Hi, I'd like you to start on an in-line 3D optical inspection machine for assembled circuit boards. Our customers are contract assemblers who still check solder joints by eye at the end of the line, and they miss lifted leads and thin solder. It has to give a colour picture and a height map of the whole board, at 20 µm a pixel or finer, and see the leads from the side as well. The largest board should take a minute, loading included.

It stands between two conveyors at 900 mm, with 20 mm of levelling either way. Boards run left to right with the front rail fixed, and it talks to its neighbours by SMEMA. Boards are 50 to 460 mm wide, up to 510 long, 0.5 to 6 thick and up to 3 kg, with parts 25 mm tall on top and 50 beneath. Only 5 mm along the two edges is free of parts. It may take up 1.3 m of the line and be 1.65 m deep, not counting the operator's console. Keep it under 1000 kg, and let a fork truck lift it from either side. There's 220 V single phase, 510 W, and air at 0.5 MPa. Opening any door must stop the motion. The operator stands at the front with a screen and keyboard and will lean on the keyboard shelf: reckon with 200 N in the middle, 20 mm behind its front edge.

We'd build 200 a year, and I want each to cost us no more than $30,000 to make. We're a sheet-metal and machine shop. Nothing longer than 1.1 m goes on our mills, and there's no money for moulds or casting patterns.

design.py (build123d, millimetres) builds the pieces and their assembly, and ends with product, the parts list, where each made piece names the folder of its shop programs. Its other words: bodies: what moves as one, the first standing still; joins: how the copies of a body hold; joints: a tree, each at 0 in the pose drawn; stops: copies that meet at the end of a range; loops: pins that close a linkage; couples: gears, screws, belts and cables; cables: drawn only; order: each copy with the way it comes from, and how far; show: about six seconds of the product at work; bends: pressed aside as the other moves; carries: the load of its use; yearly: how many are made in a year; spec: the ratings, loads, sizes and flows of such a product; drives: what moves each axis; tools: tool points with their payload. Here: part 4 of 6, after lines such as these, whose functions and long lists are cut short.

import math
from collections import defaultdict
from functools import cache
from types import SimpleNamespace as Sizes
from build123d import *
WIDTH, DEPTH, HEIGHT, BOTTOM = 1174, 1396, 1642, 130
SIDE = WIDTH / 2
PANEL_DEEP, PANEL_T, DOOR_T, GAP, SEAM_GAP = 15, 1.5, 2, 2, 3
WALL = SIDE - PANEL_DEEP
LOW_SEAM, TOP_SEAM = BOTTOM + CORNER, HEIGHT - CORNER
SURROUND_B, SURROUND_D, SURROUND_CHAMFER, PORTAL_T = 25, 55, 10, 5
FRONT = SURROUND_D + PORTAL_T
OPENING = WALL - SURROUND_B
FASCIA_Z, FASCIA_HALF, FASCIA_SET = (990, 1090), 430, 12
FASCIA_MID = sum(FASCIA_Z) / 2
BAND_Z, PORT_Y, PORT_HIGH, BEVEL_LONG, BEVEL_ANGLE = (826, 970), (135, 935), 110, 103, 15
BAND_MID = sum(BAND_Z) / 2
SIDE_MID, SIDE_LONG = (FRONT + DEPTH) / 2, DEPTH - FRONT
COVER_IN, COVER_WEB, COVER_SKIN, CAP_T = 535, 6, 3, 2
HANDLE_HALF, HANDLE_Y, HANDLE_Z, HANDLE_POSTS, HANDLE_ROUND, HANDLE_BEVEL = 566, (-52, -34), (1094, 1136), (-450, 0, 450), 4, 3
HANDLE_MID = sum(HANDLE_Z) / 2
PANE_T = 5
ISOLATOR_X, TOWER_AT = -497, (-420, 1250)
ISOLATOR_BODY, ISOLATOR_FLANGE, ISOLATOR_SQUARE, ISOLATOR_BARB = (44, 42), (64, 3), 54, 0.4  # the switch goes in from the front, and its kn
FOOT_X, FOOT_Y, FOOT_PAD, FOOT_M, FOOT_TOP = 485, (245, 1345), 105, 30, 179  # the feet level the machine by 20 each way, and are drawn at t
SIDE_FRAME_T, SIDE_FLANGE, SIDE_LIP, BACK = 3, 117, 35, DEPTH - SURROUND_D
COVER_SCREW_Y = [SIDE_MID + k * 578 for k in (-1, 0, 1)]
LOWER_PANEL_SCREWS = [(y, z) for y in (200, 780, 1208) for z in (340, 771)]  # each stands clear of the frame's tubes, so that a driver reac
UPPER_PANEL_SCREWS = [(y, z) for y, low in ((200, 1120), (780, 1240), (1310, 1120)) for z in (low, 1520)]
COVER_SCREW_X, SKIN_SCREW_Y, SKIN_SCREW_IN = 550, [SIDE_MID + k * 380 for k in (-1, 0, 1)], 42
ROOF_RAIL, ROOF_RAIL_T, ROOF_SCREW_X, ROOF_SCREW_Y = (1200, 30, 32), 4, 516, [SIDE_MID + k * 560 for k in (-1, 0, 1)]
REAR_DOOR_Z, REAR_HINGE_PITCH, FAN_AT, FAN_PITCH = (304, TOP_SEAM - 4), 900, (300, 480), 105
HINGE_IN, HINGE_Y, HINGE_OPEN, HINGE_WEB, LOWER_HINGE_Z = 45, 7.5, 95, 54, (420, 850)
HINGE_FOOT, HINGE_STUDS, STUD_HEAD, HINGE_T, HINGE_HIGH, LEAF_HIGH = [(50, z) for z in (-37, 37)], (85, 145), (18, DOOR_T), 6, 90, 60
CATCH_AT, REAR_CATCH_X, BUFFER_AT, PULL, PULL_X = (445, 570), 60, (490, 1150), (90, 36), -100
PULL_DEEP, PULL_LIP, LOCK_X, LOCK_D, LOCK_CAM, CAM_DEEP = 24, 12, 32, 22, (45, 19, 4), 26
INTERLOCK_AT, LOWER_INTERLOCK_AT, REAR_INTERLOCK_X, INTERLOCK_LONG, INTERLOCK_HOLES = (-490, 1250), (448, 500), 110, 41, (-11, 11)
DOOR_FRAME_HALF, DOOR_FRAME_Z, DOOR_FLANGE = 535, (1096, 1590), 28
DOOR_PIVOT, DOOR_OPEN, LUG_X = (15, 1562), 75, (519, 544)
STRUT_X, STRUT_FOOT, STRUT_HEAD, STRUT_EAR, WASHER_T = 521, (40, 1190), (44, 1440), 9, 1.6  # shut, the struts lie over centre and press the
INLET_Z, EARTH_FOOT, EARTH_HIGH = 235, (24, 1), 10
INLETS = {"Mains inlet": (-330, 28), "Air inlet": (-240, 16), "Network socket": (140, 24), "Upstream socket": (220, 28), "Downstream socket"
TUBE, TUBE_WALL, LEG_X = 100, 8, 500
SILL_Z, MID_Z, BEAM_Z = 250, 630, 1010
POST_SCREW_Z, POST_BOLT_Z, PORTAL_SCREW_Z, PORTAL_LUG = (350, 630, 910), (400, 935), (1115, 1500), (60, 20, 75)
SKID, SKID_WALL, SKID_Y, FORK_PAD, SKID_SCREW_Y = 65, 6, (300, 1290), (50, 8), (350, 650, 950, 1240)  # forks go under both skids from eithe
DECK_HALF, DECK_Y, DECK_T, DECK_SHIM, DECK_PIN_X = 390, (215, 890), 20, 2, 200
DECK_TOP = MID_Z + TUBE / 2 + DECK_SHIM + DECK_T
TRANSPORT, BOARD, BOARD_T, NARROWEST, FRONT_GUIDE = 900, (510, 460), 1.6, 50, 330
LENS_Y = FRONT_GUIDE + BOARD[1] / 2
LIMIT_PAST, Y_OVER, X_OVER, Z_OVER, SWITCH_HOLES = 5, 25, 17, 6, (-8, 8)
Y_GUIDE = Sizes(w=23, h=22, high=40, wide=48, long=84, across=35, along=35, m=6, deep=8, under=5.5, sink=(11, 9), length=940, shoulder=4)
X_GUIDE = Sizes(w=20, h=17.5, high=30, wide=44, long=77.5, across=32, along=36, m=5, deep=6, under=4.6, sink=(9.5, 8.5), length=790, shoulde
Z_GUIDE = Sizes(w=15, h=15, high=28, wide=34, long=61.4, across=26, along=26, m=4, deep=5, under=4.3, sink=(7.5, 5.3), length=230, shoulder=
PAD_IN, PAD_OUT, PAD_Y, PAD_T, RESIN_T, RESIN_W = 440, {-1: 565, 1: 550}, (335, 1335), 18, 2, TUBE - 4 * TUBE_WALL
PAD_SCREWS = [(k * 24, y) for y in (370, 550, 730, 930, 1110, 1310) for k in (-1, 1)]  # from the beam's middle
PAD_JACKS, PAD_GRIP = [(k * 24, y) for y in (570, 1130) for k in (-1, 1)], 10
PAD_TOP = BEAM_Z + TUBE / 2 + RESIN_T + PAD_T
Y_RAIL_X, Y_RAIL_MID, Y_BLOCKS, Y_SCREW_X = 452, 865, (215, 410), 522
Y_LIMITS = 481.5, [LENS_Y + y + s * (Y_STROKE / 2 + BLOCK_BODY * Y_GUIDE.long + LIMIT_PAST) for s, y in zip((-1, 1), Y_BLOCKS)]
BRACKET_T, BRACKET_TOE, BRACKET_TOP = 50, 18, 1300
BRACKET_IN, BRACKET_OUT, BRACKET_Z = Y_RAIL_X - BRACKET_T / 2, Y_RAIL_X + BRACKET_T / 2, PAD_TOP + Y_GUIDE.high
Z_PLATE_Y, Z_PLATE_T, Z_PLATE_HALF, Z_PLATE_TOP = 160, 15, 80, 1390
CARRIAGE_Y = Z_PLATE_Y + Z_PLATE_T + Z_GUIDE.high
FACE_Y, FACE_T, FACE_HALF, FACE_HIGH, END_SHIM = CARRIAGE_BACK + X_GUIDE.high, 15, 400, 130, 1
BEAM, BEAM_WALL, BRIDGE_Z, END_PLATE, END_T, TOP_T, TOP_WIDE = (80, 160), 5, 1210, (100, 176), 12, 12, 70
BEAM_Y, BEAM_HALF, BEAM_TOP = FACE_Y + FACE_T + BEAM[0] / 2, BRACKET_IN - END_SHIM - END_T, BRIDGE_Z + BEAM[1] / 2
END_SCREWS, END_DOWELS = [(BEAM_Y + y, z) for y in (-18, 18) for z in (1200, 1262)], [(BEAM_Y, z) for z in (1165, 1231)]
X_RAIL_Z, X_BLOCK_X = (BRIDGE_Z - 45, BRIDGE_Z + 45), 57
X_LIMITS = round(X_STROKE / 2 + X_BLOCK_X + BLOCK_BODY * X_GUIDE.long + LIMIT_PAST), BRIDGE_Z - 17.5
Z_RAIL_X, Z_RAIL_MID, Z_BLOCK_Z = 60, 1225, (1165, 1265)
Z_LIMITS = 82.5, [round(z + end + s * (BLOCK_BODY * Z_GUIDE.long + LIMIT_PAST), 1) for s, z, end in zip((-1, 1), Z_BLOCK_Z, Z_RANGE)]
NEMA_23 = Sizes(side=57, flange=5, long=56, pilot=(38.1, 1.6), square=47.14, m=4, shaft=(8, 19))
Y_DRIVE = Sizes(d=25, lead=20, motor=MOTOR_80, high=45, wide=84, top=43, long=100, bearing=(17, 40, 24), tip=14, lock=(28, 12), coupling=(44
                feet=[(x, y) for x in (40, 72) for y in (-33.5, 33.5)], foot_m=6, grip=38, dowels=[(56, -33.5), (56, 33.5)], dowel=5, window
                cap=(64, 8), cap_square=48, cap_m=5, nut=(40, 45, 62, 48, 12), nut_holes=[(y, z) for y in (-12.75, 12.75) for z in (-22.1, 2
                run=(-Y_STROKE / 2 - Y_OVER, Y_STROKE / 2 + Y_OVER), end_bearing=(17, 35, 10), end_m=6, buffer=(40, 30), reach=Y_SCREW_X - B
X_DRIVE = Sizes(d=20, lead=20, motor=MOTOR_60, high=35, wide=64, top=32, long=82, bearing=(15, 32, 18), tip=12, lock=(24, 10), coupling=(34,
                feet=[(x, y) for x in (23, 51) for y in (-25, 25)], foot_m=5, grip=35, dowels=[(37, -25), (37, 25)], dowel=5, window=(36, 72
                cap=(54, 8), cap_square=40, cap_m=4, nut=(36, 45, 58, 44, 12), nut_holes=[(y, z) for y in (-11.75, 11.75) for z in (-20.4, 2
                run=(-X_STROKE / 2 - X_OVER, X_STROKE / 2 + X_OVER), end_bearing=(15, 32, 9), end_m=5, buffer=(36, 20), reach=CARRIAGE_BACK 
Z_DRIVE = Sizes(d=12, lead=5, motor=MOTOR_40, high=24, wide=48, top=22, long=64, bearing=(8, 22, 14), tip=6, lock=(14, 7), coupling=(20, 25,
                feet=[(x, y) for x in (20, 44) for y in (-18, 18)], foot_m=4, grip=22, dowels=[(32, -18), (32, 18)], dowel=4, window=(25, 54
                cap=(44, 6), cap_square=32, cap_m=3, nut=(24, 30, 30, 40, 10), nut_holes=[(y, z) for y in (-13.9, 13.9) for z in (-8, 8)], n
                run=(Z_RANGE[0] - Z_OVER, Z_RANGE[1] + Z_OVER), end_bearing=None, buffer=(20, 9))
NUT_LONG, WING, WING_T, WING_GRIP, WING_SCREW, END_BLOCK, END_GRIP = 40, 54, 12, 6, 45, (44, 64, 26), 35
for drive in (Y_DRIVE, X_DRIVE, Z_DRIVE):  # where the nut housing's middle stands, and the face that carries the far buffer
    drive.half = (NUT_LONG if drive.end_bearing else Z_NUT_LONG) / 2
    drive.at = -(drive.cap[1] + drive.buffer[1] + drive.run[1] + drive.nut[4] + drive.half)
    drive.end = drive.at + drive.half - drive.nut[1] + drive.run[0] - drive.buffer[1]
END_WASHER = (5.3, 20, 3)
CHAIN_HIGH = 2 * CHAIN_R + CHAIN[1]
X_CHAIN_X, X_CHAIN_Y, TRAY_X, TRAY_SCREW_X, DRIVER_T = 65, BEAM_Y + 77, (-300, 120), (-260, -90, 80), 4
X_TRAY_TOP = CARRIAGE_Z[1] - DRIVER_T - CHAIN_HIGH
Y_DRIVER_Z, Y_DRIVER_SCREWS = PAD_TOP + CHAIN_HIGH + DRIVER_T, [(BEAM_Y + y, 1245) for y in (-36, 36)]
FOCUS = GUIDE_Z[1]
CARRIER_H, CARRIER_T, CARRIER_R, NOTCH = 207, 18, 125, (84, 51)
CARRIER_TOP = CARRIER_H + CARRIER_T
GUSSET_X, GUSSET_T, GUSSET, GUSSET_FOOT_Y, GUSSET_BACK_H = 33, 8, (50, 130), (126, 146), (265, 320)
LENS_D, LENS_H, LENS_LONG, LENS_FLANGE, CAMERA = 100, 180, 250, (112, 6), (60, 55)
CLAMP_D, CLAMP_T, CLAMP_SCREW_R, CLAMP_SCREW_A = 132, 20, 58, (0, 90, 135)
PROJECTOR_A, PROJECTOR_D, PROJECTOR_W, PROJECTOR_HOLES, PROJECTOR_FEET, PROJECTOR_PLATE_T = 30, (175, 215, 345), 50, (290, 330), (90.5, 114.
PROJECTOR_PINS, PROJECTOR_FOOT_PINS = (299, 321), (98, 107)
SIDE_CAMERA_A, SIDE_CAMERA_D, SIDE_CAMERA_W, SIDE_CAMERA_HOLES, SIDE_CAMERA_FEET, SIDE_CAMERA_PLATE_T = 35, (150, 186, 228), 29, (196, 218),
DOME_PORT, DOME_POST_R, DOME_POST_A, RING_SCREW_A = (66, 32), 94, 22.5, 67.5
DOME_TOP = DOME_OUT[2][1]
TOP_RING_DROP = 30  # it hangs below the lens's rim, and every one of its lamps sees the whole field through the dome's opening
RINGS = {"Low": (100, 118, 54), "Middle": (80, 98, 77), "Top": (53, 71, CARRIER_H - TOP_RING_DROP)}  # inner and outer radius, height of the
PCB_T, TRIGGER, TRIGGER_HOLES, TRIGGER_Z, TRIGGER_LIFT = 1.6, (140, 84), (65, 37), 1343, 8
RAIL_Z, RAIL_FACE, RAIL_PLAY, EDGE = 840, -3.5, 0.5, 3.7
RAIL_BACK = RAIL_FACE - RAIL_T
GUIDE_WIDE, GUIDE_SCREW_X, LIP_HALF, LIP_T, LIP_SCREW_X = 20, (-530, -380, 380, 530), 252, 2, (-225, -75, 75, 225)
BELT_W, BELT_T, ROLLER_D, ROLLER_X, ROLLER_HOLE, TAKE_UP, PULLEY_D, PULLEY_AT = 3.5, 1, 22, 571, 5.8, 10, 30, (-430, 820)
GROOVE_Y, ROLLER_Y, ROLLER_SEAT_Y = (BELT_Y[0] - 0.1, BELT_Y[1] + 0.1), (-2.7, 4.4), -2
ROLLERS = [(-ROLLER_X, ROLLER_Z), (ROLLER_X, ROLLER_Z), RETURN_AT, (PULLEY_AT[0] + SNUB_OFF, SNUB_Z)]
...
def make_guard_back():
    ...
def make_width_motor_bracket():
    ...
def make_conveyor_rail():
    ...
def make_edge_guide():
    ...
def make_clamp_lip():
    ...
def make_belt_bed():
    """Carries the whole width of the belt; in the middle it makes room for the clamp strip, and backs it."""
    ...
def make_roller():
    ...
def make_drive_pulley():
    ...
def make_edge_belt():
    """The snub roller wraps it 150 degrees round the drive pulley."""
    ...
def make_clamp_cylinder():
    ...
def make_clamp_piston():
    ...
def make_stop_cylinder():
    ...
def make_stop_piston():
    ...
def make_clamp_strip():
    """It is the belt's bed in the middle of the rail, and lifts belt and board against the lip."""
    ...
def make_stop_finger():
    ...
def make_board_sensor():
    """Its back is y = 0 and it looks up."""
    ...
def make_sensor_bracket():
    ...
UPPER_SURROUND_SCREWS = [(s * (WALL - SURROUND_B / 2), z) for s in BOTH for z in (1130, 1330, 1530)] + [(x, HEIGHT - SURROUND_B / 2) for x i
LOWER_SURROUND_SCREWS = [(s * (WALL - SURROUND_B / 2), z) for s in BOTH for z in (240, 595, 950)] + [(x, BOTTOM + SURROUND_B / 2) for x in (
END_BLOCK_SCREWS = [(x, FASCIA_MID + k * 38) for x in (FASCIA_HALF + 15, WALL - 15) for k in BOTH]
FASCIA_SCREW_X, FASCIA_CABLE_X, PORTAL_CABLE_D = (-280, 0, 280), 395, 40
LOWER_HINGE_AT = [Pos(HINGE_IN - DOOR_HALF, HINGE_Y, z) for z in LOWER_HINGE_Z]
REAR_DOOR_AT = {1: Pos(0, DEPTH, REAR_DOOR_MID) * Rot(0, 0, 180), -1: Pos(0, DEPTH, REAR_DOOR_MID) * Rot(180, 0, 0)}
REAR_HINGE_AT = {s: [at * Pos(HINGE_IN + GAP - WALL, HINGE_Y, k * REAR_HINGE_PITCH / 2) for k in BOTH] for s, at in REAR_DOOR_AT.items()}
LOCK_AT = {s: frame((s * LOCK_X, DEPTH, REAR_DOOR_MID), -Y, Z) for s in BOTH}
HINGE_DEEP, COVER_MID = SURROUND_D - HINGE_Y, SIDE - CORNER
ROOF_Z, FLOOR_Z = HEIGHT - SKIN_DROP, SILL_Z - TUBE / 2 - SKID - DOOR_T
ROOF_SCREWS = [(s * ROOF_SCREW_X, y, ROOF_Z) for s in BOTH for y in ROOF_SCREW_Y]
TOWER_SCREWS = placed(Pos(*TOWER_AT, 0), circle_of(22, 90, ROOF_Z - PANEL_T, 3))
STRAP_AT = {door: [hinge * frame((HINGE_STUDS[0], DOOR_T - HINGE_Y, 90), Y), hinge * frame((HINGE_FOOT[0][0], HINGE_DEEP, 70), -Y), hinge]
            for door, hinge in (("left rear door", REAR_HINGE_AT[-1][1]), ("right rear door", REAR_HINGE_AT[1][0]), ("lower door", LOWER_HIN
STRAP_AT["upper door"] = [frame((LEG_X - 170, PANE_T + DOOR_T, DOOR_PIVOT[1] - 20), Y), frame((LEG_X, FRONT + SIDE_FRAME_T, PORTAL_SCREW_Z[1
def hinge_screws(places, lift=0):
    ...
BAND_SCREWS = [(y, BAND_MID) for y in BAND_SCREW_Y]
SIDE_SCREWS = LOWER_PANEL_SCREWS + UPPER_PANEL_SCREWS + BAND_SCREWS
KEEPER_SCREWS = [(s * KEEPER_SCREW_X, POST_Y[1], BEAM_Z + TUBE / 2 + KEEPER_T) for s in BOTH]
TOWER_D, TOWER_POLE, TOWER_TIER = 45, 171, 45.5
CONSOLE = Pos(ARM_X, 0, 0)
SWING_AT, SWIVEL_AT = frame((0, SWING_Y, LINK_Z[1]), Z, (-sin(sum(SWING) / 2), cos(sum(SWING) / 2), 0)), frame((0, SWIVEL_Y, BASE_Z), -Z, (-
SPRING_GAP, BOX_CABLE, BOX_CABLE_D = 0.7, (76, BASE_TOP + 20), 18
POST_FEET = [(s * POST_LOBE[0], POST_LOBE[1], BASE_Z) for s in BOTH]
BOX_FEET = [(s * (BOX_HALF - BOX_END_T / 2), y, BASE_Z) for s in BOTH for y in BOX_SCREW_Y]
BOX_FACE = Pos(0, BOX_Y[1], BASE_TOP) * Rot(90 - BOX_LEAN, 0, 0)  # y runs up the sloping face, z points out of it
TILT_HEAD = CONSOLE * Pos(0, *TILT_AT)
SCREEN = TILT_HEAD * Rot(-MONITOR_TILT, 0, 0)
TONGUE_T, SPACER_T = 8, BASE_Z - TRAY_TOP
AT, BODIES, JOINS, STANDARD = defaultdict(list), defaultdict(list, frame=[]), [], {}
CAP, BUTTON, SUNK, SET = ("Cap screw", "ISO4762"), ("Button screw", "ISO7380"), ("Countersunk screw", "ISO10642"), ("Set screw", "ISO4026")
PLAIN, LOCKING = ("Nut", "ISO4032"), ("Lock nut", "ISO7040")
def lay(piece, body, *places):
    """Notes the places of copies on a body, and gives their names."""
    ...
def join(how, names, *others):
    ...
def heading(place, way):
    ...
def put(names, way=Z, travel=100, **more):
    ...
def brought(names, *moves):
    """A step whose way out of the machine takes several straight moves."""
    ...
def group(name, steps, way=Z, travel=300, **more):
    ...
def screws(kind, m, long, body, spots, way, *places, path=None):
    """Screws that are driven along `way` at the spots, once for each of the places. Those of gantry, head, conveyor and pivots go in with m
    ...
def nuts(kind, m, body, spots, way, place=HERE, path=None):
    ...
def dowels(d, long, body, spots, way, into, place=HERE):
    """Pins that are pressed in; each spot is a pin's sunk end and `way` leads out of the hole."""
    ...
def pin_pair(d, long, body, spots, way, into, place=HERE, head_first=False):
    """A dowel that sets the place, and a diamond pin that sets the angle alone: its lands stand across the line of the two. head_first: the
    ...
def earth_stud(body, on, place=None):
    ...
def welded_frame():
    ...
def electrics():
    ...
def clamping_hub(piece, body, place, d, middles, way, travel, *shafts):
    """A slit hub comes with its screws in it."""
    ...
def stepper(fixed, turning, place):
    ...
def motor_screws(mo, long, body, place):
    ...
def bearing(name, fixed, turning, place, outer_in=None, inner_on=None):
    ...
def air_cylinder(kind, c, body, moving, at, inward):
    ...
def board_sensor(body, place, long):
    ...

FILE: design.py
def conveyor_rail(side, body, at):
    inward, drive, clamp = heading(at, Y), side + " belt", side + " clamp"
    steps = put(lay("Conveyor rail", body, at)) + put(lay("Belt bed", body, at), inward, 20)
    steps += screws(CAP, 3, 16, body, [(x, RAIL_BACK, BED_Z) for x in BED_SCREW_X], Y, at)
    for k, (x, z) in enumerate(ROLLERS):
        wheel, axis = f"{side} roller {k + 1}", at * frame((x, 0, z), Y, X)
        roller = lay("Roller", wheel, axis)
        parts = put(roller) + put(bearing("Roller bearing", wheel, body, axis * Pos(0, 0, ROLLER_SEAT_Y), roller[0]), inward, 12)
        parts += put(lay("Roller screw", body, axis * Pos(0, 0, ROLLER_SEAT_Y + ROLLER_BEARING[2])), inward, 35) + put(lay("Shim", body, axis * Pos(0, 0, RAIL_FACE)), -inward, 30)
        steps += group(wheel, parts, inward, 35)
    steps += put(lay("Washer M5", body, *[at * frame((x, RAIL_BACK, z), -Y) for x, z in ROLLERS]), -inward, 12) + nuts(LOCKING, 5, body, [(x, RAIL_BACK - 1, z) for x, z in ROLLERS], -Y, at)
    axis = at * frame((PULLEY_AT[0], 0, PULLEY_AT[1]), Y, X)
    parts = put(stepper(body, drive, axis * Pos(0, 0, RAIL_BACK))) + put(lay("Drive pulley", drive, axis), inward, 25)
    parts += screws(SET, 4, 6, drive, [(0, NEMA_23.shaft[0] / 2 + 5.5, SET_SCREW_AT)], -Y, axis)
    steps += group(side + " belt drive", parts, -inward, 40) + motor_screws(NEMA_23, 14, body, axis * Pos(0, 0, RAIL_BACK))
    steps += put(lay("Edge guide", body, at), Z, 20) + screws(SUNK, 4, 20, body, [(x, RAIL_MID, FOCUS) for x in GUIDE_SCREW_X], -Z, at)
    for s in BOTH:
        steps += air_cylinder("Clamp", CLAMP_AIR, body, clamp, at * Pos(s * CLAMP_X, 0, 0), inward)
    steps += put(lay("Clamp strip", clamp, at), -Z, 100)
    steps += screws(BUTTON, 4, 10, clamp, [(s * CLAMP_X + k * AIR_PLATE_X, AIR_Y, CLAMP_AIR.z - STRIP_T) for s in BOTH for k in BOTH], Z, at)
    steps += put(lay("Clamp lip", body, at), Z, 20) + screws(BUTTON, 4, 20, body, [(x, RAIL_MID, FOCUS + LIP_T) for x in LIP_SCREW_X], -Z, at)
    if side == "front":
        stop = at * Pos(STOP_X, 0, 0)
        steps += air_cylinder("Stop", STOP_AIR, body, "board stop", stop, inward) + put(lay("Stop finger", "board stop", stop), -Z, 100)
        steps += screws(BUTTON, 4, 8, "board stop", [(s * AIR_PLATE_X, AIR_Y, STOP_AIR.z - STOP_T) for s in BOTH], Z, stop)
        for s in BOTH:
            steps += board_sensor(body, at * Pos(s * END_EYE_X, RAIL_FACE, END_EYE_Z), 25)
    steps += [{"put": lay("Edge belt", body, at), "in_place": "wound"}]  # an endless belt, looped over its rollers
    return group(side + " rail", steps, Z, 150)


def conveyor():
    steps, timing = put(lay("Deck", "frame", HERE)), []
    for k, s in enumerate(BOTH):
        spin, slide, n = f"width screw {k + 1}", SLIDER_AT[k], k + 1
        screw, shaft = frame((s * WIDTH_X, 0, WIDTH_SCREW_Z), Y, X), frame((s * WIDTH_X, 0, SHAFT_Z), Y, X)
        seated = Pos(0, 0, SLIDER_Y + UPRIGHT_T) * Rot(180, 0, 0)
        parts = put(lay("Lead screw", spin, screw) + lay("Lead nut", "rear rail", screw * seated)) + put(lay("Slider", "rear rail", slide), -Y, 620)
        parts += screws(CAP, 4, 16, "rear rail", [(x, y, -LEAD_NUT[3]) for x, y in square(LEAD_NUT_SQUARE)], Z, screw * seated)
        parts += put(lay("Ball bushing", "rear rail", shaft * seated), Y, 90) + screws(CAP, 5, 20, "rear rail", [(x, y, -BUSHING[3]) for x, y in square(BUSHING_SQUARE)], Z, shaft * seated)
        parts += put(lay("Guide shaft", "frame", shaft), Y, 600)
        rear = SLIDER_Y + UPRIGHT_T + BUSHING[3]
        for y, way in ((rear, Y), (rear - BUSHING[1] - BOARD[1] + NARROWEST - COLLAR[1], -Y)):
            parts += clamping_hub("Shaft collar", "frame", shaft * Pos(0, 0, y) * Rot(0, 0, 180), COLLAR[0], [COLLAR[1] / 2], way, 60, f"Guide shaft-{n}")
        for piece, at, y, way, pressed in (("Upright", UPRIGHT_AT[k], UPRIGHT_Y + UPRIGHT_T - 8, -Y, f"Upright-{n}"), ("Rear block", REAR_BLOCK_AT[k], REAR_BLOCK_Y, Y, None)):
            parts += put(bearing("Width bearing", "frame", spin, screw * Pos(0, 0, y), pressed, f"Lead screw-{n}"), way, 80) + put(lay(piece, "frame", at), way, 80)
            parts += screws(SET, 6, 16, "frame", [(SHAFT_D / 2 + 15.99, RAIL_BACK - UPRIGHT_T / 2, SHAFT_Z)], -X, at)
        for body, at, post in (("frame", UPRIGHT_AT[k], f"Upright-{n}"), ("rear rail", slide, f"Slider-{n}")):
            parts += dowels(REST_PIN, 24, body, [Vector(REST_PIN_AT) - Y * 14], Y, post, at)
        timing += put(lay("Timing pulley", spin, screw * Pos(0, 0, TIMING_Y)), -Y, 50) + screws(SET, 4, 5, spin, [(0, 9.5, TIMING_Y + TIMING_SET)], -Y, screw)
        steps += group(f"width unit {n}", parts, Z, 60)
    timing += [{"put": lay("Timing belt", "frame", Pos(0, TIMING_Y, WIDTH_SCREW_Z)), "in_place": "wound"}]
    steps += screws(SUNK, 6, 30, "frame", UPRIGHT_FEET, Z) + put(lay("Guard back", "frame", HERE), Z, 150)
    steps += put(lay("Idler bracket", "frame", HERE), Z, 40) + screws(CAP, 5, 12, "frame", [(x, y, DECK_TOP + IDLER_T) for x, y in IDLER_FEET], -Z)
    steps += group("timing drive", timing, -Y, 50)  # both pulleys slide on with the slack belt round them
    idler = frame((IDLER_AT[0], TIMING_Y, IDLER_AT[1]), Y, X)
    steps += put(lay("Idler stud", "frame", idler) + lay("Idler wheel", "idler", idler), -Y, 40) + put(lay("Washer M6", "frame", idler * Pos(0, 0, UPRIGHT_Y + IDLER_T - TIMING_Y)), Y, 15)
    steps += nuts(LOCKING, 6, "frame", [(IDLER_AT[0], UPRIGHT_Y + IDLER_T + WASHER_T, IDLER_AT[1])], Y)
    steps += put(lay("Guard spacer", "frame", *[Pos(0, UPRIGHT_Y - GUARD_T, 0) * frame(p, -Y) for p in GUARD_SCREWS]), -Y, 40)
    steps += put(lay("Belt guard", "frame", Pos(0, GUARD_Y, 0)), -Y, 80) + screws(BUTTON, 4, 8, "frame", GUARD_SCREWS, Y, Pos(0, GUARD_Y, 0))
    steps += put(lay("Sensor bracket", "frame", HERE), Z, 40) + screws(CAP, 4, 10, "frame", [(x, y, DECK_TOP + EYE_T) for x, y in EYE_FEET], -Z)
    for x in DECK_EYE_X:
        steps += board_sensor("frame", Pos(x, DECK_EYE_Y, DECK_EYE_Z), 20)
    steps += limit_switches("frame", frame((*HOME_AT, DECK_TOP), Z, Y))
    motor = frame((WIDTH_X, WIDTH_MOTOR_Y, WIDTH_SCREW_Z), Y, X)
    steps += clamping_hub("Width coupling", "width screw 2", motor * Pos(0, 0, 5), WIDTH_COUPLING[0], hub_middles(WIDTH_COUPLING[1]), -Y, 30, "Lead screw-2", "Stepper rotor-3")
    steps += put(lay("Width motor bracket", "frame", Pos(WIDTH_X, 0, 0)), -Y, 60) + screws(CAP, 5, 12, "frame", [(WIDTH_X + x, y, DECK_TOP + 4) for x, y in WIDTH_FEET], -Z)
    for side, body, at, posts in (("front", "frame", FRONT_RAIL, UPRIGHT_AT), ("rear", "rear rail", REAR_RAIL, SLIDER_AT)):
        steps += conveyor_rail(side, body, at) + screws(CAP, 6, 30, body, [(x, UPRIGHT_BACK, z) for x, z in UPRIGHT_SCREWS], Y, *posts)
    shims = put(lay("Deck shim", "frame", *[Pos(x, y, z - DECK_T - DECK_SHIM) for x, y, z in DECK_SCREWS]), Z, 20)  # peeled until the lips lie parallel to the gantry's plane
    steps = shims + group("conveyor", steps, X, 1200) + screws(CAP, 8, 30, "frame", DECK_SCREWS, -Z, path=[Z * 1000])
    steps += dowels(6, 30, "frame", placed(Pos(0, 0, -30), DECK_PINS), Z, "Deck-1")
    return steps + put(stepper("frame", "width screw 2", motor), -Y, 230) + motor_screws(NEMA_23, 10, "frame", motor)


def limit_switches(body, *places):
    return put(lay("Proximity switch", body, *places), heading(places[0], Z), 20) + screws(CAP, 3, 20, body, [(x, 0, 12) for x in SWITCH_HOLES], -Z, *places)


def guide(axis, g, long, fixed, moving, rail, blocks):
    steps = put(lay(axis + " rail", fixed, rail), heading(rail, Z), 50) + screws(CAP, g.m, long, fixed, [(x, 0, g.h - g.sink[1]) for x in rail_holes(g)], -Z, rail)
    for at in blocks:
        steps += put(lay(axis + " block", moving, at), heading(rail, X), g.length / 2 + g.long - (rail.inverse() * at).position.X)
    return steps


def screw_drive(axis, k, at, fixed, moving, base, longs):
    """Builds one ball screw with its bearings, coupling and motor, and screws it to the piece `base`. longs: the screws for nut, cap, motor and feet."""
    spin, way, along, half = axis.lower() + " screw", heading(at, X), at * Rot(0, 90, 0) * Rot(0, 0, 90), k.half
    screw, motor = f"{axis} ball screw-1", along * Pos(0, 0, k.long) * Rot(0, 180, 0)
    steps = put(lay(axis + " ball screw", spin, along) + lay(axis + " ball nut", moving, at * Pos(k.at + half, 0, 0)))
    steps += put(join("glue", lay(axis + " buffer", fixed, along * Pos(0, 0, -k.cap[1] - k.buffer[1])), f"{axis} bearing cap-1"), way, 110) + put(lay(axis + " bearing cap", fixed, at), way, 80)
    steps += put(bearing(axis + " thrust bearing", fixed, spin, along), way, 80) + put(lay(axis + " lock nut", spin, along * Pos(0, 0, k.bearing[2])), way, 50)
    steps += put(lay(axis + " drive housing", fixed, at), way, 80) + screws(CAP, k.cap_m, longs[1], fixed, [(k.cap_m - k.cap[1], y, z) for y, z in square(k.cap_square)], X, at, path=[-way * 22, heading(at, Z) * 100] if k.end_bearing else None)
    steps += clamping_hub(axis + " coupling", spin, along * Pos(0, 0, k.coupling[1]), k.coupling[0], hub_middles(k.coupling[2] - k.coupling[1]), way, 70, screw, f"{axis} rotor-1")
    steps += put(lay(axis + " motor", fixed, motor) + lay(axis + " rotor", spin, motor), way, 50) + motor_screws(k.motor, longs[2], fixed, motor)
    steps += put(lay(axis + " nut housing", moving, at * Pos(k.at, 0, 0)), -way, k.at - k.end + 60)
    steps += screws(CAP, k.nut_m, longs[0], moving, [(k.at + half + k.nut[4], y, z) for y, z in k.nut_holes], -X, at)
    if k.end_bearing:
        steps += put(join("glue", lay(axis + " buffer", fixed, along * Pos(0, 0, k.end)), f"{axis} end block-1"), -way, 60) + put(lay(axis + " end block", fixed, at * Pos(k.end, 0, 0)), -way, 40)
        steps += put(bearing(axis + " end bearing", fixed, spin, along * Pos(0, 0, k.end - END_BLOCK[0]), None, screw), -way, 20)
    else:
        steps += put(join("glue", lay(axis + " buffer", spin, along * Pos(0, 0, k.end)), "End washer-1"), -way, 20) + put(lay("End washer", spin, along * Pos(0, 0, k.end - END_WASHER[2])), -way, 20)
        steps += screws(CAP, 5, 12, spin, [(0, 0, k.end - END_WASHER[2])], Z, along)
    pins = pin_pair(k.dowel, 16, fixed, housing_dowels(k, -10), Z, base, at) + (pin_pair(k.dowel, 16, fixed, end_dowels(k, -10), Z, base, at) if k.end_bearing else [])
    steps = pins + group(axis + " drive", steps, heading(at, Z), 220)
    steps += screws(CAP, k.foot_m, longs[3], fixed, housing_feet(k, k.grip), -Z, at)
    if k.end_bearing:
        steps += screws(CAP, k.end_m, 45, fixed, end_feet(k, END_GRIP), -Z, at) + screws(CAP, 6, 20, moving, wing_screws(k, WING_GRIP), Y * math.copysign(1, k.reach), at)
    return steps


def cable_chain(fixed, moving, at, way):
    steps = put(lay("Cable chain", fixed, at), way, 150) + screws(CAP, 4, 8, fixed, chain_screws(3), -Z, at)
    return steps + put(lay("Chain end", moving, at), Z, 40)

def gantry():
    steps = []
    for k, (s, name) in enumerate(zip(BOTH, ("Left", "Right")), 1):
        plate, low = lay(name + " rail plate", "frame", HERE), PAD_TOP - PAD_T
        steps += group(name.lower() + " rail plate", put(plate) + screws(SET, 8, 20, "frame", on_beam(s, PAD_JACKS, low - RESIN_T + 20), -Z), Z, 100)
        steps += screws(CAP, 8, 20, "frame", on_beam(s, PAD_SCREWS, low + PAD_GRIP), -Z)
        steps += [{"put": join("glue", lay("Resin bed", "frame", Pos(s * LEG_X, 0, low - RESIN_T)), *plate, f"Y beam-{k}"), "in_place": "poured"}]
        steps += guide("Y", Y_GUIDE, 25, "frame", "bridge", frame((s * Y_RAIL_X, Y_RAIL_MID, PAD_TOP), Z, Y), [GANTRY * at for at in Y_BLOCK_AT[s]])
    steps += limit_switches("frame", *[frame((Y_LIMITS[0], y, PAD_TOP), Z, Y) for y in Y_LIMITS[1]])

    beam = put(lay("Bridge tube", "bridge", GANTRY)) + put(join("weld", lay("Bridge face plate", "bridge", GANTRY), "Bridge tube-1"), -Y)
    beam += put(join("weld", lay("Bridge top plate", "bridge", GANTRY), "Bridge tube-1"))
    for s in BOTH:
        beam += put(join("weld", lay("Bridge end plate", "bridge", GANTRY * frame((s * (BEAM_HALF + END_T / 2), BEAM_Y, 0), Z, X * s)), "Bridge tube-1"), X * s)
    for z in X_RAIL_Z:
        beam += guide("X", X_GUIDE, 20, "bridge", "carriage", GANTRY * frame((0, FACE_Y, z), -Y, X), [GANTRY * at for at in X_BLOCK_AT if abs(at.position.Z - z) < 1])
    for s, name in zip(BOTH, ("Left", "Right")):
        beam += put(lay(name + " bridge bracket", "bridge", GANTRY), X * s, 40) + screws(CAP, 8, 40, "bridge", [(s * (BRACKET_IN + 28), y, z) for y, z in END_SCREWS], -X * s, GANTRY)
    steps += group("bridge beam", beam, Z, 100) + screws(CAP, 6, 25, "bridge", over_blocks(Y_BLOCK_AT[-1] + Y_BLOCK_AT[1], Y_GUIDE, BRACKET_TOE), -Z, GANTRY)
    for k, s in enumerate(BOTH, 1):
        steps += [{"put": join("glue", lay("End shim", "bridge", GANTRY * Pos(s * (BRACKET_IN - END_SHIM / 2), 0, 0)), f"Bridge end plate-{k}"), "in_place": "poured"}]
        steps += dowels(8, 60, "bridge", [(s * BEAM_HALF, y, z) for y, z in END_DOWELS], X * s, f"Bridge end plate-{k}", GANTRY)
    steps += screw_drive("Y", Y_DRIVE, Y_AXIS, "frame", "bridge", "Left rail plate-1", (25, 12, 20, 50))
    steps += limit_switches("bridge", *[GANTRY * frame((s * X_LIMITS[0], FACE_Y - X_GUIDE.shoulder, X_LIMITS[1]), -Y, X) for s in BOTH])
    steps += put(lay("Carriage", "carriage", GANTRY), -Y) + screws(CAP, 5, 20, "carriage", over_blocks(X_BLOCK_AT, X_GUIDE, X_GRIP), Y, GANTRY)
    steps += screw_drive("X", X_DRIVE, GANTRY * X_AXIS, "bridge", "carriage", "Bridge top plate-1", (25, 12, 16, 45))
    for s in BOTH:
        steps += guide("Z", Z_GUIDE, 20, "carriage", "head", GANTRY * frame((s * Z_RAIL_X, CARRIAGE_Y, Z_RAIL_MID), -Y, Z), [GANTRY * at for at in Z_BLOCK_AT if at.position.X * s > 0])
    steps += limit_switches("carriage", *[GANTRY * frame((Z_LIMITS[0], CARRIAGE_Y, z), -Y, Z) for z in Z_LIMITS[1]])
    steps += screw_drive("Z", Z_DRIVE, GANTRY * Z_AXIS, "carriage", "head", "Carriage-1", (20, 8, 12, 30))

    steps += cable_chain("frame", "bridge", Y_CHAIN, X) + put(lay("Y chain driver", "bridge", GANTRY), X, 90)
    steps += screws(CAP, 5, 12, "bridge", [(BRACKET_OUT + DRIVER_T, y, z) for y, z in Y_DRIVER_SCREWS], -X, GANTRY) + screws(BUTTON, 4, 8, "bridge", chain_screws(CHAIN_HIGH + 2 * DRIVER_T), -Z, Y_CHAIN)
    steps += put(lay("Chain tray", "bridge", GANTRY), Y, 80) + screws(CAP, 5, 10, "bridge", [(x, BEAM_Y + BEAM[0] / 2 + DRIVER_T, X_TRAY_TOP - 25) for x in TRAY_SCREW_X], -Y, GANTRY)
    steps += cable_chain("bridge", "carriage", GANTRY * X_CHAIN, Y) + put(lay("X chain driver", "carriage", GANTRY), Z, 40)
    steps += screws(CAP, 5, 12, "carriage", placed(Pos(0, 0, DRIVER_T), X_DRIVER_SCREWS), -Z, GANTRY)
    return steps + screws(BUTTON, 4, 8, "carriage", chain_screws(CHAIN_HIGH + 2 * DRIVER_T), -Z, GANTRY * X_CHAIN)


def light(name):
    return put(lay(name + " light ring", "head", HEAD * frame((0, 0, RINGS[name][2]), -Z, X)), -Z, 40) + screws(BUTTON, 3, 8, "head", ring_screws(name, PCB_T), Z, HEAD)


def optics():
    steps = put(lay("Optical carrier", "head", HEAD)) + pin_pair(5, 20, "head", placed(Pos(0, 0, -10), CARRIER_DOWELS), Z, "Optical carrier-1", HEAD)
    for at in [HEAD * at for at in PROJECTOR_AT]:
        steps += pin_pair(3, 16, "head", projector_feet(CARRIER_TOP - 10, PROJECTOR_FOOT_PINS), Z, "Optical carrier-1", at)
        bracket, slant = lay("Projector bracket", "head", at), at * Rot(0, PROJECTOR_A, 0)
        steps += put(bracket, Z, 20) + screws(CAP, 4, 25, "head", projector_feet(CARRIER_H), Z, at) + put(lay("Projector", "head", slant), heading(slant, Z), 120)
        steps += pin_pair(3, 16, "head", ray_screws(PROJECTOR_A, PROJECTOR_PINS, PROJECTOR_W / 2 - 5), Y, *bracket, at, head_first=True)
        steps += screws(CAP, 4, 20, "head", ray_screws(PROJECTOR_A, PROJECTOR_HOLES, PROJECTOR_W / 2 + PROJECTOR_PLATE_T), -Y, at)
    steps += put(lay("Ring spacer", "head", *[HEAD * frame(p, -Z) for p in ring_screws("Top", -TOP_RING_DROP)]), -Z, 10) + light("Top")
    for at in [HEAD * at for at in SIDE_CAMERA_AT]:
        parts = put(lay("Side camera bracket", "head", at)) + put(lay("Side camera", "head", at * Rot(0, SIDE_CAMERA_A, 0)), heading(at, -Y), 20)
        parts += screws(CAP, 3, 14, "head", ray_screws(SIDE_CAMERA_A, SIDE_CAMERA_HOLES, SIDE_CAMERA_W / 2 + SIDE_CAMERA_PLATE_T), -Y, at)
        steps += group(f"side camera {len(AT['Side camera'])}", parts, -Z, 60) + screws(CAP, 4, 25, "head", side_camera_feet(CARRIER_TOP), -Z, at)
    dome = put(lay("Light dome", "head", HEAD)) + light("Middle") + light("Low") + put(lay("Dome spacer", "head", *[HEAD * Pos(*p) for p in circle_of(DOME_POST_R, DOME_POST_A, DOME_TOP)]), Z, 10)
    return steps + group("light dome", dome, -Z, 130) + screws(CAP, 4, 30, "head", circle_of(DOME_POST_R, DOME_POST_A, CARRIER_TOP), -Z, HEAD)


def head():
    steps = put(lay("Z plate", "head", HEAD)) + put(lay("Head gusset", "head", *[HEAD * Pos(s * GUSSET_X, 0, 0) for s in BOTH]), -Y, 20)
    steps += screws(CAP, 4, 16, "head", [(s * GUSSET_X, Z_PLATE_Y + Z_GRIP, h) for s in BOTH for h in GUSSET_BACK_H], -Y, HEAD)
    steps = group("head plate", steps, -Y, 200) + screws(CAP, 4, 12, "head", over_blocks(Z_BLOCK_AT, Z_GUIDE, Z_GRIP), Y, GANTRY)
    steps += screws(CAP, 4, 16, "head", placed(Pos(0, Z_PLATE_T - Z_GRIP, 0), Z_NUT_SPOTS), Y, HEAD)
    steps += put(lay("Board spacer", "head", *[HEAD * frame(p, -Y) for p in TRIGGER_SPOTS]), -Y, 10) + put(lay("Trigger board", "head", TRIGGER_AT), -Y, 40)
    steps += screws(BUTTON, 3, 6, "head", placed(Pos(0, -TRIGGER_LIFT - PCB_T, 0), TRIGGER_SPOTS), Y, HEAD)
    steps += put(lay("Camera hub", "head", HEAD * HUB_AT), -Y, 40) + screws(CAP, 4, 10, "head", placed(Pos(0, 0, 3), HUB_SCREWS), -Z, HEAD * HUB_AT)
    behind = [-Z * 50, Y * 400, Z * 600]
    steps += [{"group": "optics", "steps": optics()}] + brought(["@optics"], -Z * 14, -Y * 150, Z * 600)
    steps += screws(CAP, 6, 30, "head", placed(Pos(0, 0, -CARRIER_T), CARRIER_SCREWS), Z, HEAD, path=behind)
    steps += screws(CAP, 4, 25, "head", [(s * GUSSET_X, y, CARRIER_H) for s in BOTH for y in GUSSET_FOOT_Y], Z, HEAD, path=behind)
    steps += put(lay("Lens clamp", "head", HEAD * Pos(0, 0, CARRIER_TOP)), Z, 40) + screws(CAP, 5, 20, "head", [(x, y, CARRIER_TOP + 10) for x, y in CLAMP_SCREWS], -Z, HEAD)
    steps += put(join("clamp", lay("Lens", "head", HEAD * Pos(0, 0, LENS_H)), "Lens clamp-1"), Z, 120) + screws(CAP, 5, 30, "head", [(-15, PINCH_Y - 2, CARRIER_TOP + CLAMP_T / 2)], X, HEAD)
    return steps + put(lay("Main camera", "head", HEAD * Pos(0, 0, LENS_H + LENS_LONG)), Z, 20)


def cabinet_side(s):
    name, inward = "left" if s < 0 else "right", -X * s
    panel_at = HERE if s < 0 else Pos(0, 2 * SIDE_MID, 0) * Rot(0, 0, 180)
    band_at = HERE if s < 0 else Pos(0, 0, 2 * BAND_MID) * Rot(0, 180, 0)
    steps = put(lay(name.title() + " side frame", "frame", HERE))
    for door in [name + " rear door"] + ["upper door"] * (s > 0):
        steps += earth_stud("frame", name.title() + " side frame-1", STRAP_AT[door][1])
    for piece, at, spots in (("Lower side panel", panel_at, LOWER_PANEL_SCREWS), ("Side band", band_at, BAND_SCREWS), ("Upper side panel", panel_at, UPPER_PANEL_SCREWS)):
        panel = lay(piece, "frame", at)
        parts = put(panel) + put(join("weld", lay("Weld spacer", "frame", *[frame((s * (SIDE - PANEL_T), y, z), inward) for y, z in spots]), *panel), inward, 20)  # projection welded
        if piece == "Side band":
            parts += put(join("weld", lay("Port liner", "frame", *[at * Pos(-SIDE, 0, BAND_MID + k * (PORT_HIGH + PANEL_T) / 2) for k in BOTH]), *panel), -inward, 40)  # TIG stitches
        steps += group(f"{name} {piece.lower()}", parts, -inward, 50)
    steps += screws(BUTTON, 5, 12, "frame", [(s * (WALL - SIDE_FRAME_T), y, z) for y, z in SIDE_SCREWS], -inward)
    for z, k in ((LOW_SEAM, -1), (TOP_SEAM, 1)):
        at = frame((s * COVER_MID, SIDE_MID, z), Z * k, X * s)
        cover = lay("Edge cover", "frame", at)
        parts = put(cover)
        for end in BOTH:
            parts += put(join("weld", lay("Cover cap", "frame", at * Pos(0, end * (SIDE_LONG - CAP_T) / 2, 0)), *cover), heading(at, Y * end), 20)  # TIG, dressed flush
        if k > 0:
            parts += put(lay("Roof rail", "frame", frame((0, SIDE_MID, 0), Z, X * s)), inward, 20)
            parts += screws(BUTTON, 5, 10, "frame", [(s * (COVER_IN - ROOF_RAIL_T), y, TOP_SEAM + SKIN_SCREW_IN) for y in SKIN_SCREW_Y], -inward)
        steps += group(cover[0].lower().replace("-", " "), parts, Z * k, 30) + screws(BUTTON, 5, 10, "frame", [(s * COVER_SCREW_X, y, z - k * SIDE_FRAME_T) for y in COVER_SCREW_Y], Z * k)
    return group(name + " side", steps, -inward, 200) + screws(BUTTON, 5, 12, "frame", [(s * LEG_X, BACK, z) for z in POST_SCREW_Z], -Y)


def floor_and_roof():
    pan = put(lay("Floor pan", "frame", HERE)) + earth_stud("frame", "Floor pan-1")
    for name, (x, d) in INLETS.items():
        pan += put(lay(name, "frame", frame((x, DEPTH, INLET_Z), Y)), Y, 30) + put(lay(f"Inlet nut M{d}", "frame", frame((x, DEPTH - DOOR_T, INLET_Z), -Y)), -Y, 25)
    roof = put(lay("Roof", "frame", HERE))
    tower = lay("Tower base", "frame", Pos(*TOWER_AT, ROOF_Z))
    for k, tier in enumerate(("Green lamp", "Amber lamp", "Red lamp", "Tower cap")):
        tower += lay(tier, "frame", Pos(*TOWER_AT, ROOF_Z + TOWER_POLE + k * TOWER_TIER))
    roof += put(tower, Z, 20) + screws(BUTTON, 4, 8, "frame", TOWER_SCREWS, Z) + put(lay("Cable gland", "frame", Pos(*TOWER_AT, ROOF_Z - PANEL_T)), -Z, 20)
    steps = group("floor", pan, Y, 1400) + put(lay("Fork pad", "frame", *[Pos(s * FOOT_X, 0, FLOOR_Z) for s in BOTH]), -Z, 20)
    steps += screws(SUNK, 6, 16, "frame", [(s * FOOT_X, y, FLOOR_Z - FORK_PAD[1]) for s in BOTH for y in SKID_SCREW_Y], Z)
    steps += group("roof", roof, Z, 100) + screws(BUTTON, 4, 8, "frame", ROOF_SCREWS, -Z)
    return steps + put(lay("Foot", "frame", *[Pos(s * FOOT_X, y, 0) for s in BOTH for y in FOOT_Y]), -Z, 60)


def interlock(place):
    return put(lay("Interlock", "frame", place), heading(place, Z), 60) + screws(BUTTON, 4, 45, "frame", [(0, v, INTERLOCK_LONG) for v in INTERLOCK_HOLES], -Z, place)


def coded_magnet(piece, body, on, place):
    return put(join("glue", lay(piece, body, place), on), heading(place, Z), 40)


def hung_door(body, piece, at, hinges, extras):
    """The hinges go on the cabinet, then the door goes on their leaves with its weld studs."""
    inward, face = heading(hinges[0], Y), DOOR_T - HINGE_Y
    steps = [step for h in hinges for step in put(lay("Hinge foot", "frame", h) + lay("Hinge leaf", body, h), -inward, 70)]
    steps += screws(CAP, 5, 10 if piece == "Lower door" else 14, "frame", hinge_screws(hinges, 5), inward)
    for h in (h for h in hinges if h.position.Z > BEAM_Z):  # above the posts
        steps += nuts(PLAIN, 5, "frame", hinge_screws([h], -SIDE_FRAME_T), inward, path=[inward * 15, Z * HEIGHT])
    door = lay(piece, body, at)
    parts = put(door) + put(join("weld", lay("Weld stud", body, *[h * frame((x, face, 0), Y) for h in hinges for x in HINGE_STUDS]), *door), inward, 20)
    steps += group(body, parts + earth_stud(body, *door, STRAP_AT[body][0]) + extras, -inward, 80)
    for h in hinges:
        steps += nuts(PLAIN, 5, body, placed(h, [(x, face + STUD_HEAD[1] + HINGE_T, 0) for x in HINGE_STUDS]), inward, path=None if piece == "Lower door" else [inward * 15, Z * HEIGHT])
    return steps


def front():
    """The whole front, with both its doors, is built on the bench and then screwed on from behind."""
    steps = put(lay("Portal", "frame", HERE)) + earth_stud("frame", "Portal-1", STRAP_AT["lower door"][1])
    steps += put(join("snap", lay("Portal grommet", "frame", *[frame((s * FASCIA_CABLE_X, SURROUND_D, FASCIA_MID), Y) for s in BOTH]), "Portal-1"), Y, 20)
    switch = frame((ISOLATOR_X, 0, FASCIA_MID), -Y, X)
    parts = put(lay("Switch block", "frame", HERE)) + put(lay("Isolator", "frame", switch), -Y, 50)  # on leads that let it be drawn out
    parts += screws(SUNK, 4, 10, "frame", [(x, y, ISOLATOR_FLANGE[1]) for x, y in square(ISOLATOR_SQUARE)], -Z, switch) + put(join("snap", lay("Isolator knob", "frame", switch), "Isolator-1"), -Y, 30)
    steps += group("switch block", parts, -Y, 60)
    parts = put(lay("Arm block", "frame", HERE)) + put(join("press", lay("Cord grip", "frame", frame((ARM_X, 2, LINK_MID), Y)), "Arm block-1"), -Y, 20)
    parts += put(lay("Arm bracket", "frame", CONSOLE), -Y, 20) + screws(CAP, 6, 35, "frame", [(x, 23, z) for x, z in square(LINK_SQUARE, ARM_X, LINK_MID)], -Y)
    parts += put(join("press", lay("Cord grip", "frame", frame((ARM_X, SWING_Y - LINK_W / 2 + 8, LINK_MID), Y)), "Arm bracket-1"), -Y, 30)
    steps += group("arm block", parts, -Y, 60)
    steps += put(lay("Push latch", "frame", frame((CATCH_AT[0], SURROUND_D, CATCH_AT[1]), -Y)) + lay("Door buffer", "frame", *[frame((s * BUFFER_AT[0], SURROUND_D, BUFFER_AT[1]), -Y) for s in BOTH]), -Y, 20)
    for x, z in (INTERLOCK_AT, LOWER_INTERLOCK_AT):
        steps += interlock(frame((x, SURROUND_D, z), -Y, X))
    steps += group("upper front", upper_door(), -Y, 200) + put(lay("Lower surround", "frame", HERE), -Y, 200)
    steps += screws(SUNK, 5, 16, "frame", [(x, FRONT, z) for x, z in UPPER_SURROUND_SCREWS + LOWER_SURROUND_SCREWS + [(s * x, z) for s in BOTH for x, z in END_BLOCK_SCREWS]], -Y)
    parts = put(lay("Fascia", "frame", HERE)) + put(join("weld", lay("Fascia spacer", "frame", *[frame((x, FASCIA_SET + PANEL_T, FASCIA_MID), Y) for x in FASCIA_SCREW_X]), "Fascia-1"), Y, 50)  # projection welded
    steps += group("fascia", parts, -Y, 70) + screws(BUTTON, 5, 12, "frame", [(x, FRONT, FASCIA_MID) for x in FASCIA_SCREW_X], -Y)
    extras = put(join("weld", lay("Door stiffener", "lower door", *[Pos(0, DOOR_T, z) for z in LOWER_HINGE_Z]), "Lower door-1"), Y, 30)  # spot welded
    extras += coded_magnet("Thick interlock magnet", "lower door", "Lower door-1", frame((LOWER_INTERLOCK_AT[0], DOOR_T, LOWER_INTERLOCK_AT[1]), Y, X))
    steps = group("front", steps + hung_door("lower door", "Lower door", HERE, LOWER_HINGE_AT, extras), -Y, 100)
    for heights, through, long, back in ((POST_BOLT_Z, TUBE, 110, 340), (PORTAL_SCREW_Z[:1], PORTAL_LUG[1], 30, 35), (PORTAL_SCREW_Z[1:], 0, 10, 35)):
        for s in BOTH:
            spots, way_out = [(s * LEG_X, FRONT + SIDE_FRAME_T + through, z) for z in heights], [Y * back, X * s * ((DECK_HALF + PAD_IN) / 2 - LEG_X), Z * HEIGHT]
            steps += brought(lay("Washer M6", "frame", *[frame(p, Y) for p in spots]), *way_out) + screws(CAP, 6, long, "frame", placed(Pos(0, WASHER_T, 0), spots), -Y, path=way_out)
    return steps


def upper_door():
    """The door is hung in its surround while this lies loose, and is open, with its struts at full length, until they are on."""
    body = "upper door"
    parts = put(lay("Door frame", body, HERE)) + earth_stud(body, "Door frame-1", STRAP_AT[body][0])
    for k, s in enumerate(BOTH):
        parts += put(join("weld", lay("Door lug", body, Pos(s * sum(LUG_X) / 2, *DOOR_PIVOT)), "Door frame-1"), Y, 40)
    for k, s in enumerate(BOTH):
        parts += put(join("press", lay("Flanged bush", body, frame((s * LUG_X[1], *DOOR_PIVOT), -X * s)), f"Door lug-{k + 1}"), X * s, 30)
    parts += put(join("glue", lay("Pane", body, HERE), "Door frame-1"), -Y, 20)  # acrylic foam tape
    parts += coded_magnet("Interlock magnet", body, "Door frame-1", frame((INTERLOCK_AT[0], PANE_T + DOOR_T, INTERLOCK_AT[1]), Y, X))
    parts += put(lay("Handle spacer", body, *[frame((x, PANE_T, HANDLE_MID), -Y) for x in HANDLE_POSTS]), -Y, 20) + put(lay("Handle", body, HERE), -Y, 20)
    parts += screws(CAP, 5, 50, body, [(x, PANE_T + DOOR_T, HANDLE_MID) for x in HANDLE_POSTS], -Y)
    steps = []
    for s, side in zip(BOTH, ("left", "right")):
        at = frame((s * STRUT_X, *STRUT_HEAD), (0, STRUT_FOOT[0] - STRUT_HEAD[0], STRUT_FOOT[1] - STRUT_HEAD[1]), X)  # rod down, so that its seal stays oiled
        flange, hinge, foot = (frame((s * (x - WASHER_T), *spot), -X * s) for x, spot in ((DOOR_FRAME_HALF - DOOR_T, STRUT_HEAD), (OPENING, DOOR_PIVOT), (OPENING, STRUT_FOOT)))
        under = Pos(0, 0, -WASHER_T)
        parts += put(lay("Washer M6", body, flange * under), Y, 40) + put(lay("Short sleeve", body, flange), Y, 40) + put(lay("Gas spring", side + " strut", at) + lay("Gas spring rod", side + " strut rod", at), Y, 50)
        parts += put(lay("Short pivot screw", body, flange), -X * s, 30) + nuts(LOCKING, 6, body, [(s * DOOR_FRAME_HALF, *STRUT_HEAD)], X * s)
        steps += put(lay("Washer M6", "frame", hinge * under), Y, 60) + put(lay("Long pivot screw", "frame", hinge), -X * s, 50)
        steps += put(lay("Washer M6", "frame", foot * under), Y, 40) + put(lay("Long sleeve", "frame", foot), Y, 40) + put(lay("Long pivot screw", "frame", foot), -X * s, 50)
    return put(lay("Upper surround", "frame", HERE)) + group(body, parts, -Y, 100) + steps


def door_lock(s, body, turning):
    """The housing of the right door's lock is set a quarter turn back, so that both cams open toward their hinges."""
    at = LOCK_AT[s]
    steps = put(lay("Lock housing", body, at * Rot(0, 0, -90 * (s > 0))) + lay("Lock insert", turning, at), Y, 40) + put(lay(f"Inlet nut M{LOCK_D}", body, at * Pos(0, 0, DOOR_T)), -Y, 35)
    return steps + put(lay("Lock cam", turning, at), -Y, 10) + screws(BUTTON, 5, 8, turning, [(0, 0, CAM_DEEP + LOCK_CAM[2])], -Z, at)


def rear_doors():
    spots = [(s * REAR_CATCH_X, BACK - SIDE_FRAME_T, BEAM_Z) for s in BOTH]
    steps = put(lay("Magnet spacer", "frame", *[frame(p, Y) for p in spots]), Y, 20) + put(lay("Door magnet", "frame", *[frame(p, Y) * Pos(0, 0, SIDE_FRAME_T) for p in spots]), Y, 20)
    for n, (s, side) in enumerate(zip(BOTH, ("left", "right")), 1):
        at, body, door = REAR_DOOR_AT[s], side + " rear door", f"Rear door-{n}"
        fan = put(lay("Filter fan", body, at * frame((-FAN_AT[0], DOOR_T, -FAN_AT[1]), Y, X)), -Y, 30) + screws(BUTTON, 4, 12, body, [(u, 0, v) for u, v in square(FAN_PITCH, -FAN_AT[0], -FAN_AT[1])], Y, at)
        pull = put(join("snap", lay("Door pull", body, at * frame((PULL_X, 0, 0), Y, Z)), door), Y, 30)
        magnet = coded_magnet("Thick interlock magnet", body, door, frame((s * REAR_INTERLOCK_X, DEPTH - DOOR_T, BEAM_Z), -Y, X))
        steps += interlock(frame((s * REAR_INTERLOCK_X, BACK - SIDE_FRAME_T, BEAM_Z), Y, X)) + hung_door(body, "Rear door", at, REAR_HINGE_AT[s], fan + pull + magnet + door_lock(s, body, side + " lock"))
    return steps + put(lay("Lock keeper", "frame", HERE), Z, 120) + screws(CAP, 5, 12, "frame", KEEPER_SCREWS, -Z)

def console():
    def pivot(body, at, way):
        """A pin whose wave spring presses the arm on the friction washer."""
        return put(lay("Wave spring", body, at * Pos(0, 0, PIVOT[1] - SPRING_GAP)), way, 30) + put(lay("Pivot pin", body, at), way, 50) + screws(CAP, 12, 40, body, [(0, 0, PIVOT_GRIP)], -Z, at)

    body, swing, swivel, out = "console", CONSOLE * SWING_AT, CONSOLE * SWIVEL_AT, heading(BOX_FACE, Z)
    box = put(lay("Button box", body, CONSOLE))
    for s in BOTH:
        box += put(join("weld", lay("Box end", body, CONSOLE * Pos(s * (BOX_HALF - BOX_END_T / 2), 0, 0)), "Button box-1"), X * s, 20)  # TIG, dressed flush
    box += put(join("snap", lay("Box grommet", body, CONSOLE * frame((BOX_CABLE[0], BOX_Y[0], BOX_CABLE[1]), -Y)), "Button box-1"), Y, 20)
    stop, start = (CONSOLE * BOX_FACE * Pos(x, BUTTON_UP, 0) for x in (STOP_BUTTON_X, START_BUTTON_X))
    box += put(lay("Stop button", body, stop) + lay("Mushroom", body, stop), out, 20) + put(lay("Start button", body, start), out, 20)
    box += put(lay("Button contacts", body, *[at * frame((0, 0, -DOOR_T), -Z, X) for at in (stop, start)]), -out, 12)
    steps = put(lay("Console base", body, CONSOLE)) + put(join("glue", lay("Stop key", body, swivel), "Console base-1"), -Z, 20)  # retaining compound
    steps += group("button box", box, Z, 70) + screws(SUNK, 3, 20, body, BOX_FEET, Z, CONSOLE)
    steps += put(lay("Monitor post", body, CONSOLE), Z, 70) + screws(SUNK, 6, 30, body, POST_FEET, Z, CONSOLE)
    for piece in ("Tray spacer", "Keyboard tray", "Tray tongue"):
        steps += put(lay(piece, body, CONSOLE), -Z, 30)
    steps += screws(BUTTON, 6, 30, body, [(x, y, TRAY_TOP - DOOR_T - TONGUE_T) for x, y in TRAY_SCREWS], Z, CONSOLE)
    steps += put(lay("Friction washer", body, swivel), -Z, 20)
    arm = put(lay("Swing arm", "arm", CONSOLE))
    for at, way in ((swing, -Z), (swivel, Z)):
        arm += put(join("press", lay("Arm bush", "arm", at * Pos(0, 0, FRICTION_T)), "Swing arm-1"), way, 25)
    steps += group("swing arm", arm, -Z, 30) + pivot(body, swivel, -Z)
    steps = put(join("glue", lay("Stop key", "frame", swing), "Arm bracket-1"), Z, 20) + put(lay("Friction washer", "frame", swing), Z, 20) + group("console", steps, Z, 30) + pivot("frame", swing, Z)
    screen = put(lay("Monitor", "monitor", SCREEN)) + put(lay("Tilt plate", "monitor", SCREEN) + lay("Tilt foot", body, TILT_HEAD), Y, 30)
    screen += screws(CAP, 4, 10, "monitor", [(x, -TILT_PLATE[0], z) for x, z in square(VESA)], -Y, SCREEN)  # VESA 100
    steps += group("monitor", screen, -Y, 100) + screws(CAP, 5, 12, body, [(0, SWIVEL_Y - POST_DEEP / 2 + POST_WALL, z) for z in TILT_SCREW_Z], -Y, CONSOLE, path=[Y * 80])
    return steps + brought(join("rests", lay("Keyboard", body, CONSOLE * Pos(*KEYBOARD_AT, TRAY_TOP)), "Keyboard tray-1"), Z * 5, -Y * 200)


BOARD_X = -290
ORDER = welded_frame() + electrics() + conveyor() + gantry() + head() + cabinet_side(-1) + cabinet_side(1) + front() + rear_doors() + floor_and_roof() + console()
ORDER += put(lay("Board under test", "board", Pos(BOARD_X, LENS_Y + RAIL_PLAY / 2, TRANSPORT)), -X, 600)

if __name__ == "__main__":
    assembly = Compound(children=[
        *[at * make_sill() for at in AT["Sill"]],  # Sill
        *[at * make_bearer() for at in AT["Bearer"]],  # Bearer
        *[at * make_cross_tube() for at in AT["Cross tube"]],  # Cross tube
        *[at * make_foot_boss() for at in AT["Foot boss"]],  # Foot boss
        *[at * make_skid() for at in AT["Skid"]],  # Skid
        *[at * make_corner_post() for at in AT["Corner post"]],  # Corner post
        *[at * make_strut() for at in AT["Strut"]],  # Strut
        *[at * make_side_tube() for at in AT["Side tube"]],  # Side tube
        *[at * make_y_beam() for at in AT["Y beam"]],  # Y beam
        AT["Left rail plate"][0] * make_left_rail_plate(),  # Left rail plate-1
        *[at * make_portal_lug() for at in AT["Portal lug"]],  # Portal lug
        AT["Right rail plate"][0] * make_right_rail_plate(),  # Right rail plate-1
        *[at * make_resin_bed() for at in AT["Resin bed"]],  # Resin bed
        *[at * make_earth_stud() for at in AT["Earth stud"]],  # Earth stud
        AT["Computer shelf"][0] * make_computer_shelf(),  # Computer shelf-1
        AT["Computer"][0] * make_computer(),  # Computer-1
        AT["Electrical plate"][0] * make_electrical_plate(),  # Electrical plate-1
        AT["Screwed earth stud"][0] * make_earth_stud(6),  # Screwed earth stud-1
        AT["Mains filter"][0] * make_unit("Mains filter"),  # Mains filter-1
        AT["Power supply"][0] * make_unit("Power supply"),  # Power supply-1
        *[at * make_unit("Stepper driver") for at in AT["Stepper driver"]],  # Stepper driver
        AT["Y servo drive"][0] * make_unit("Y servo drive"),  # Y servo drive-1
        *[at * make_unit("Servo drive") for at in AT["Servo drive"]],  # Servo drive
        AT["Interface module"][0] * make_unit("Interface module"),  # Interface module-1
        AT["Valve block"][0] * make_unit("Valve block"),  # Valve block-1
        AT["Air regulator"][0] * make_unit("Air regulator"),  # Air regulator-1
        AT["Dump valve"][0] * make_unit("Dump valve"),  # Dump valve-1
        AT["Hat rail"][0] * make_hat_rail(),  # Hat rail-1
        AT["Breaker"][0] * make_hat_unit("Breaker"),  # Breaker-1
        AT["Terminal block"][0] * make_hat_unit("Terminal block"),  # Terminal block-1
        *[at * make_hat_unit("Contactor") for at in AT["Contactor"]],  # Contactor
        AT["Safety relay"][0] * make_hat_unit("Safety relay"),  # Safety relay-1
        AT["Fuse block"][0] * make_hat_unit("Fuse block"),  # Fuse block-1
        AT["Brake relay"][0] * make_hat_unit("Brake relay"),  # Brake relay-1
        AT["Deck"][0] * make_deck(),  # Deck-1
        *[at * make_ring(CLEAR[8], 30, DECK_SHIM) for at in AT["Deck shim"]],  # Deck shim
        *[at * make_lead_screw() for at in AT["Lead screw"]],  # Lead screw
        *[at * make_lead_nut() for at in AT["Lead nut"]],  # Lead nut
        *[at * make_slider() for at in AT["Slider"]],  # Slider
        *[at * make_ball_bushing() for at in AT["Ball bushing"]],  # Ball bushing
        *[at * make_guide_shaft() for at in AT["Guide shaft"]],  # Guide shaft
        *[at * make_shaft_collar() for at in AT["Shaft collar"]],  # Shaft collar
        *[at * make_outer_ring(WIDTH_BEARING) for at in AT["Width bearing outer ring"]],  # Width bearing outer ring
        *[at * make_inner_ring(WIDTH_BEARING) for at in AT["Width bearing inner ring"]],  # Width bearing inner ring
        *[at * make_upright() for at in AT["Upright"]],  # Upright
        *[at * make_rear_block() for at in AT["Rear block"]],  # Rear block
        *[at * make_timing_pulley() for at in AT["Timing pulley"]],  # Timing pulley
        AT["Timing belt"][0] * make_timing_belt(),  # Timing belt-1
        AT["Idler wheel"][0] * make_idler_wheel(),  # Idler wheel-1
        AT["Idler stud"][0] * make_idler_stud(),  # Idler stud-1
        AT["Idler bracket"][0] * make_idler_bracket(),  # Idler bracket-1
        AT["Guard back"][0] * make_guard_back(),  # Guard back-1
        *[at * make_standoff(4, GUARD[1], 7) for at in AT["Guard spacer"]],  # Guard spacer
        AT["Belt guard"][0] * make_belt_guard(),  # Belt guard-1
        AT["Sensor bracket"][0] * make_sensor_bracket(),  # Sensor bracket-1
        *[at * make_board_sensor() for at in AT["Board sensor"]],  # Board sensor
        *[at * make_proximity_switch() for at in AT["Proximity switch"]],  # Proximity switch
        AT["Width coupling"][0] * make_coupling(*WIDTH_COUPLING, NEMA_23.shaft[0], 10),  # Width coupling-1
        AT["Width motor bracket"][0] * make_width_motor_bracket(),  # Width motor bracket-1
        *[at * make_conveyor_rail() for at in AT["Conveyor rail"]],  # Conveyor rail
        *[at * make_belt_bed() for at in AT["Belt bed"]],  # Belt bed
        *[at * make_roller() for at in AT["Roller"]],  # Roller
        *[at * make_outer_ring(ROLLER_BEARING) for at in AT["Roller bearing outer ring"]],  # Roller bearing outer ring
        *[at * make_inner_ring(ROLLER_BEARING) for at in AT["Roller bearing inner ring"]],  # Roller bearing inner ring
        *[at * make_screw("Low head", 5, 30) for at in AT["Roller screw"]],  # Roller screw
        *[at * make_ring(5.1, 8, ROLLER_SEAT_Y - RAIL_FACE) for at in AT["Shim"]],  # Shim
        *[at * make_ring(5.3, 10, 1) for at in AT["Washer M5"]],  # Washer M5
        *[at * make_stepper() for at in AT["Stepper"]],  # Stepper
        *[at * make_stepper_rotor() for at in AT["Stepper rotor"]],  # Stepper rotor
        *[at * make_drive_pulley() for at in AT["Drive pulley"]],  # Drive pulley
        *[at * make_edge_belt() for at in AT["Edge belt"]],  # Edge belt
        *[at * make_edge_guide() for at in AT["Edge guide"]],  # Edge guide
        *[at * make_clamp_cylinder() for at in AT["Clamp cylinder"]],  # Clamp cylinder
        *[at * make_clamp_piston() for at in AT["Clamp piston"]],  # Clamp piston
        *[at * make_clamp_strip() for at in AT["Clamp strip"]],  # Clamp strip
        *[at * make_clamp_lip() for at in AT["Clamp lip"]],  # Clamp lip
        AT["Stop cylinder"][0] * make_stop_cylinder(),  # Stop cylinder-1
        AT["Stop piston"][0] * make_stop_piston(),  # Stop piston-1
        AT["Stop finger"][0] * make_stop_finger(),  # Stop finger-1
        *[at * make_y_rail() for at in AT["Y rail"]],  # Y rail
        *[at * make_y_block() for at in AT["Y block"]],  # Y block
        AT["Bridge tube"][0] * make_bridge_tube(),  # Bridge tube-1
        AT["Bridge face plate"][0] * make_bridge_face_plate(),  # Bridge face plate-1
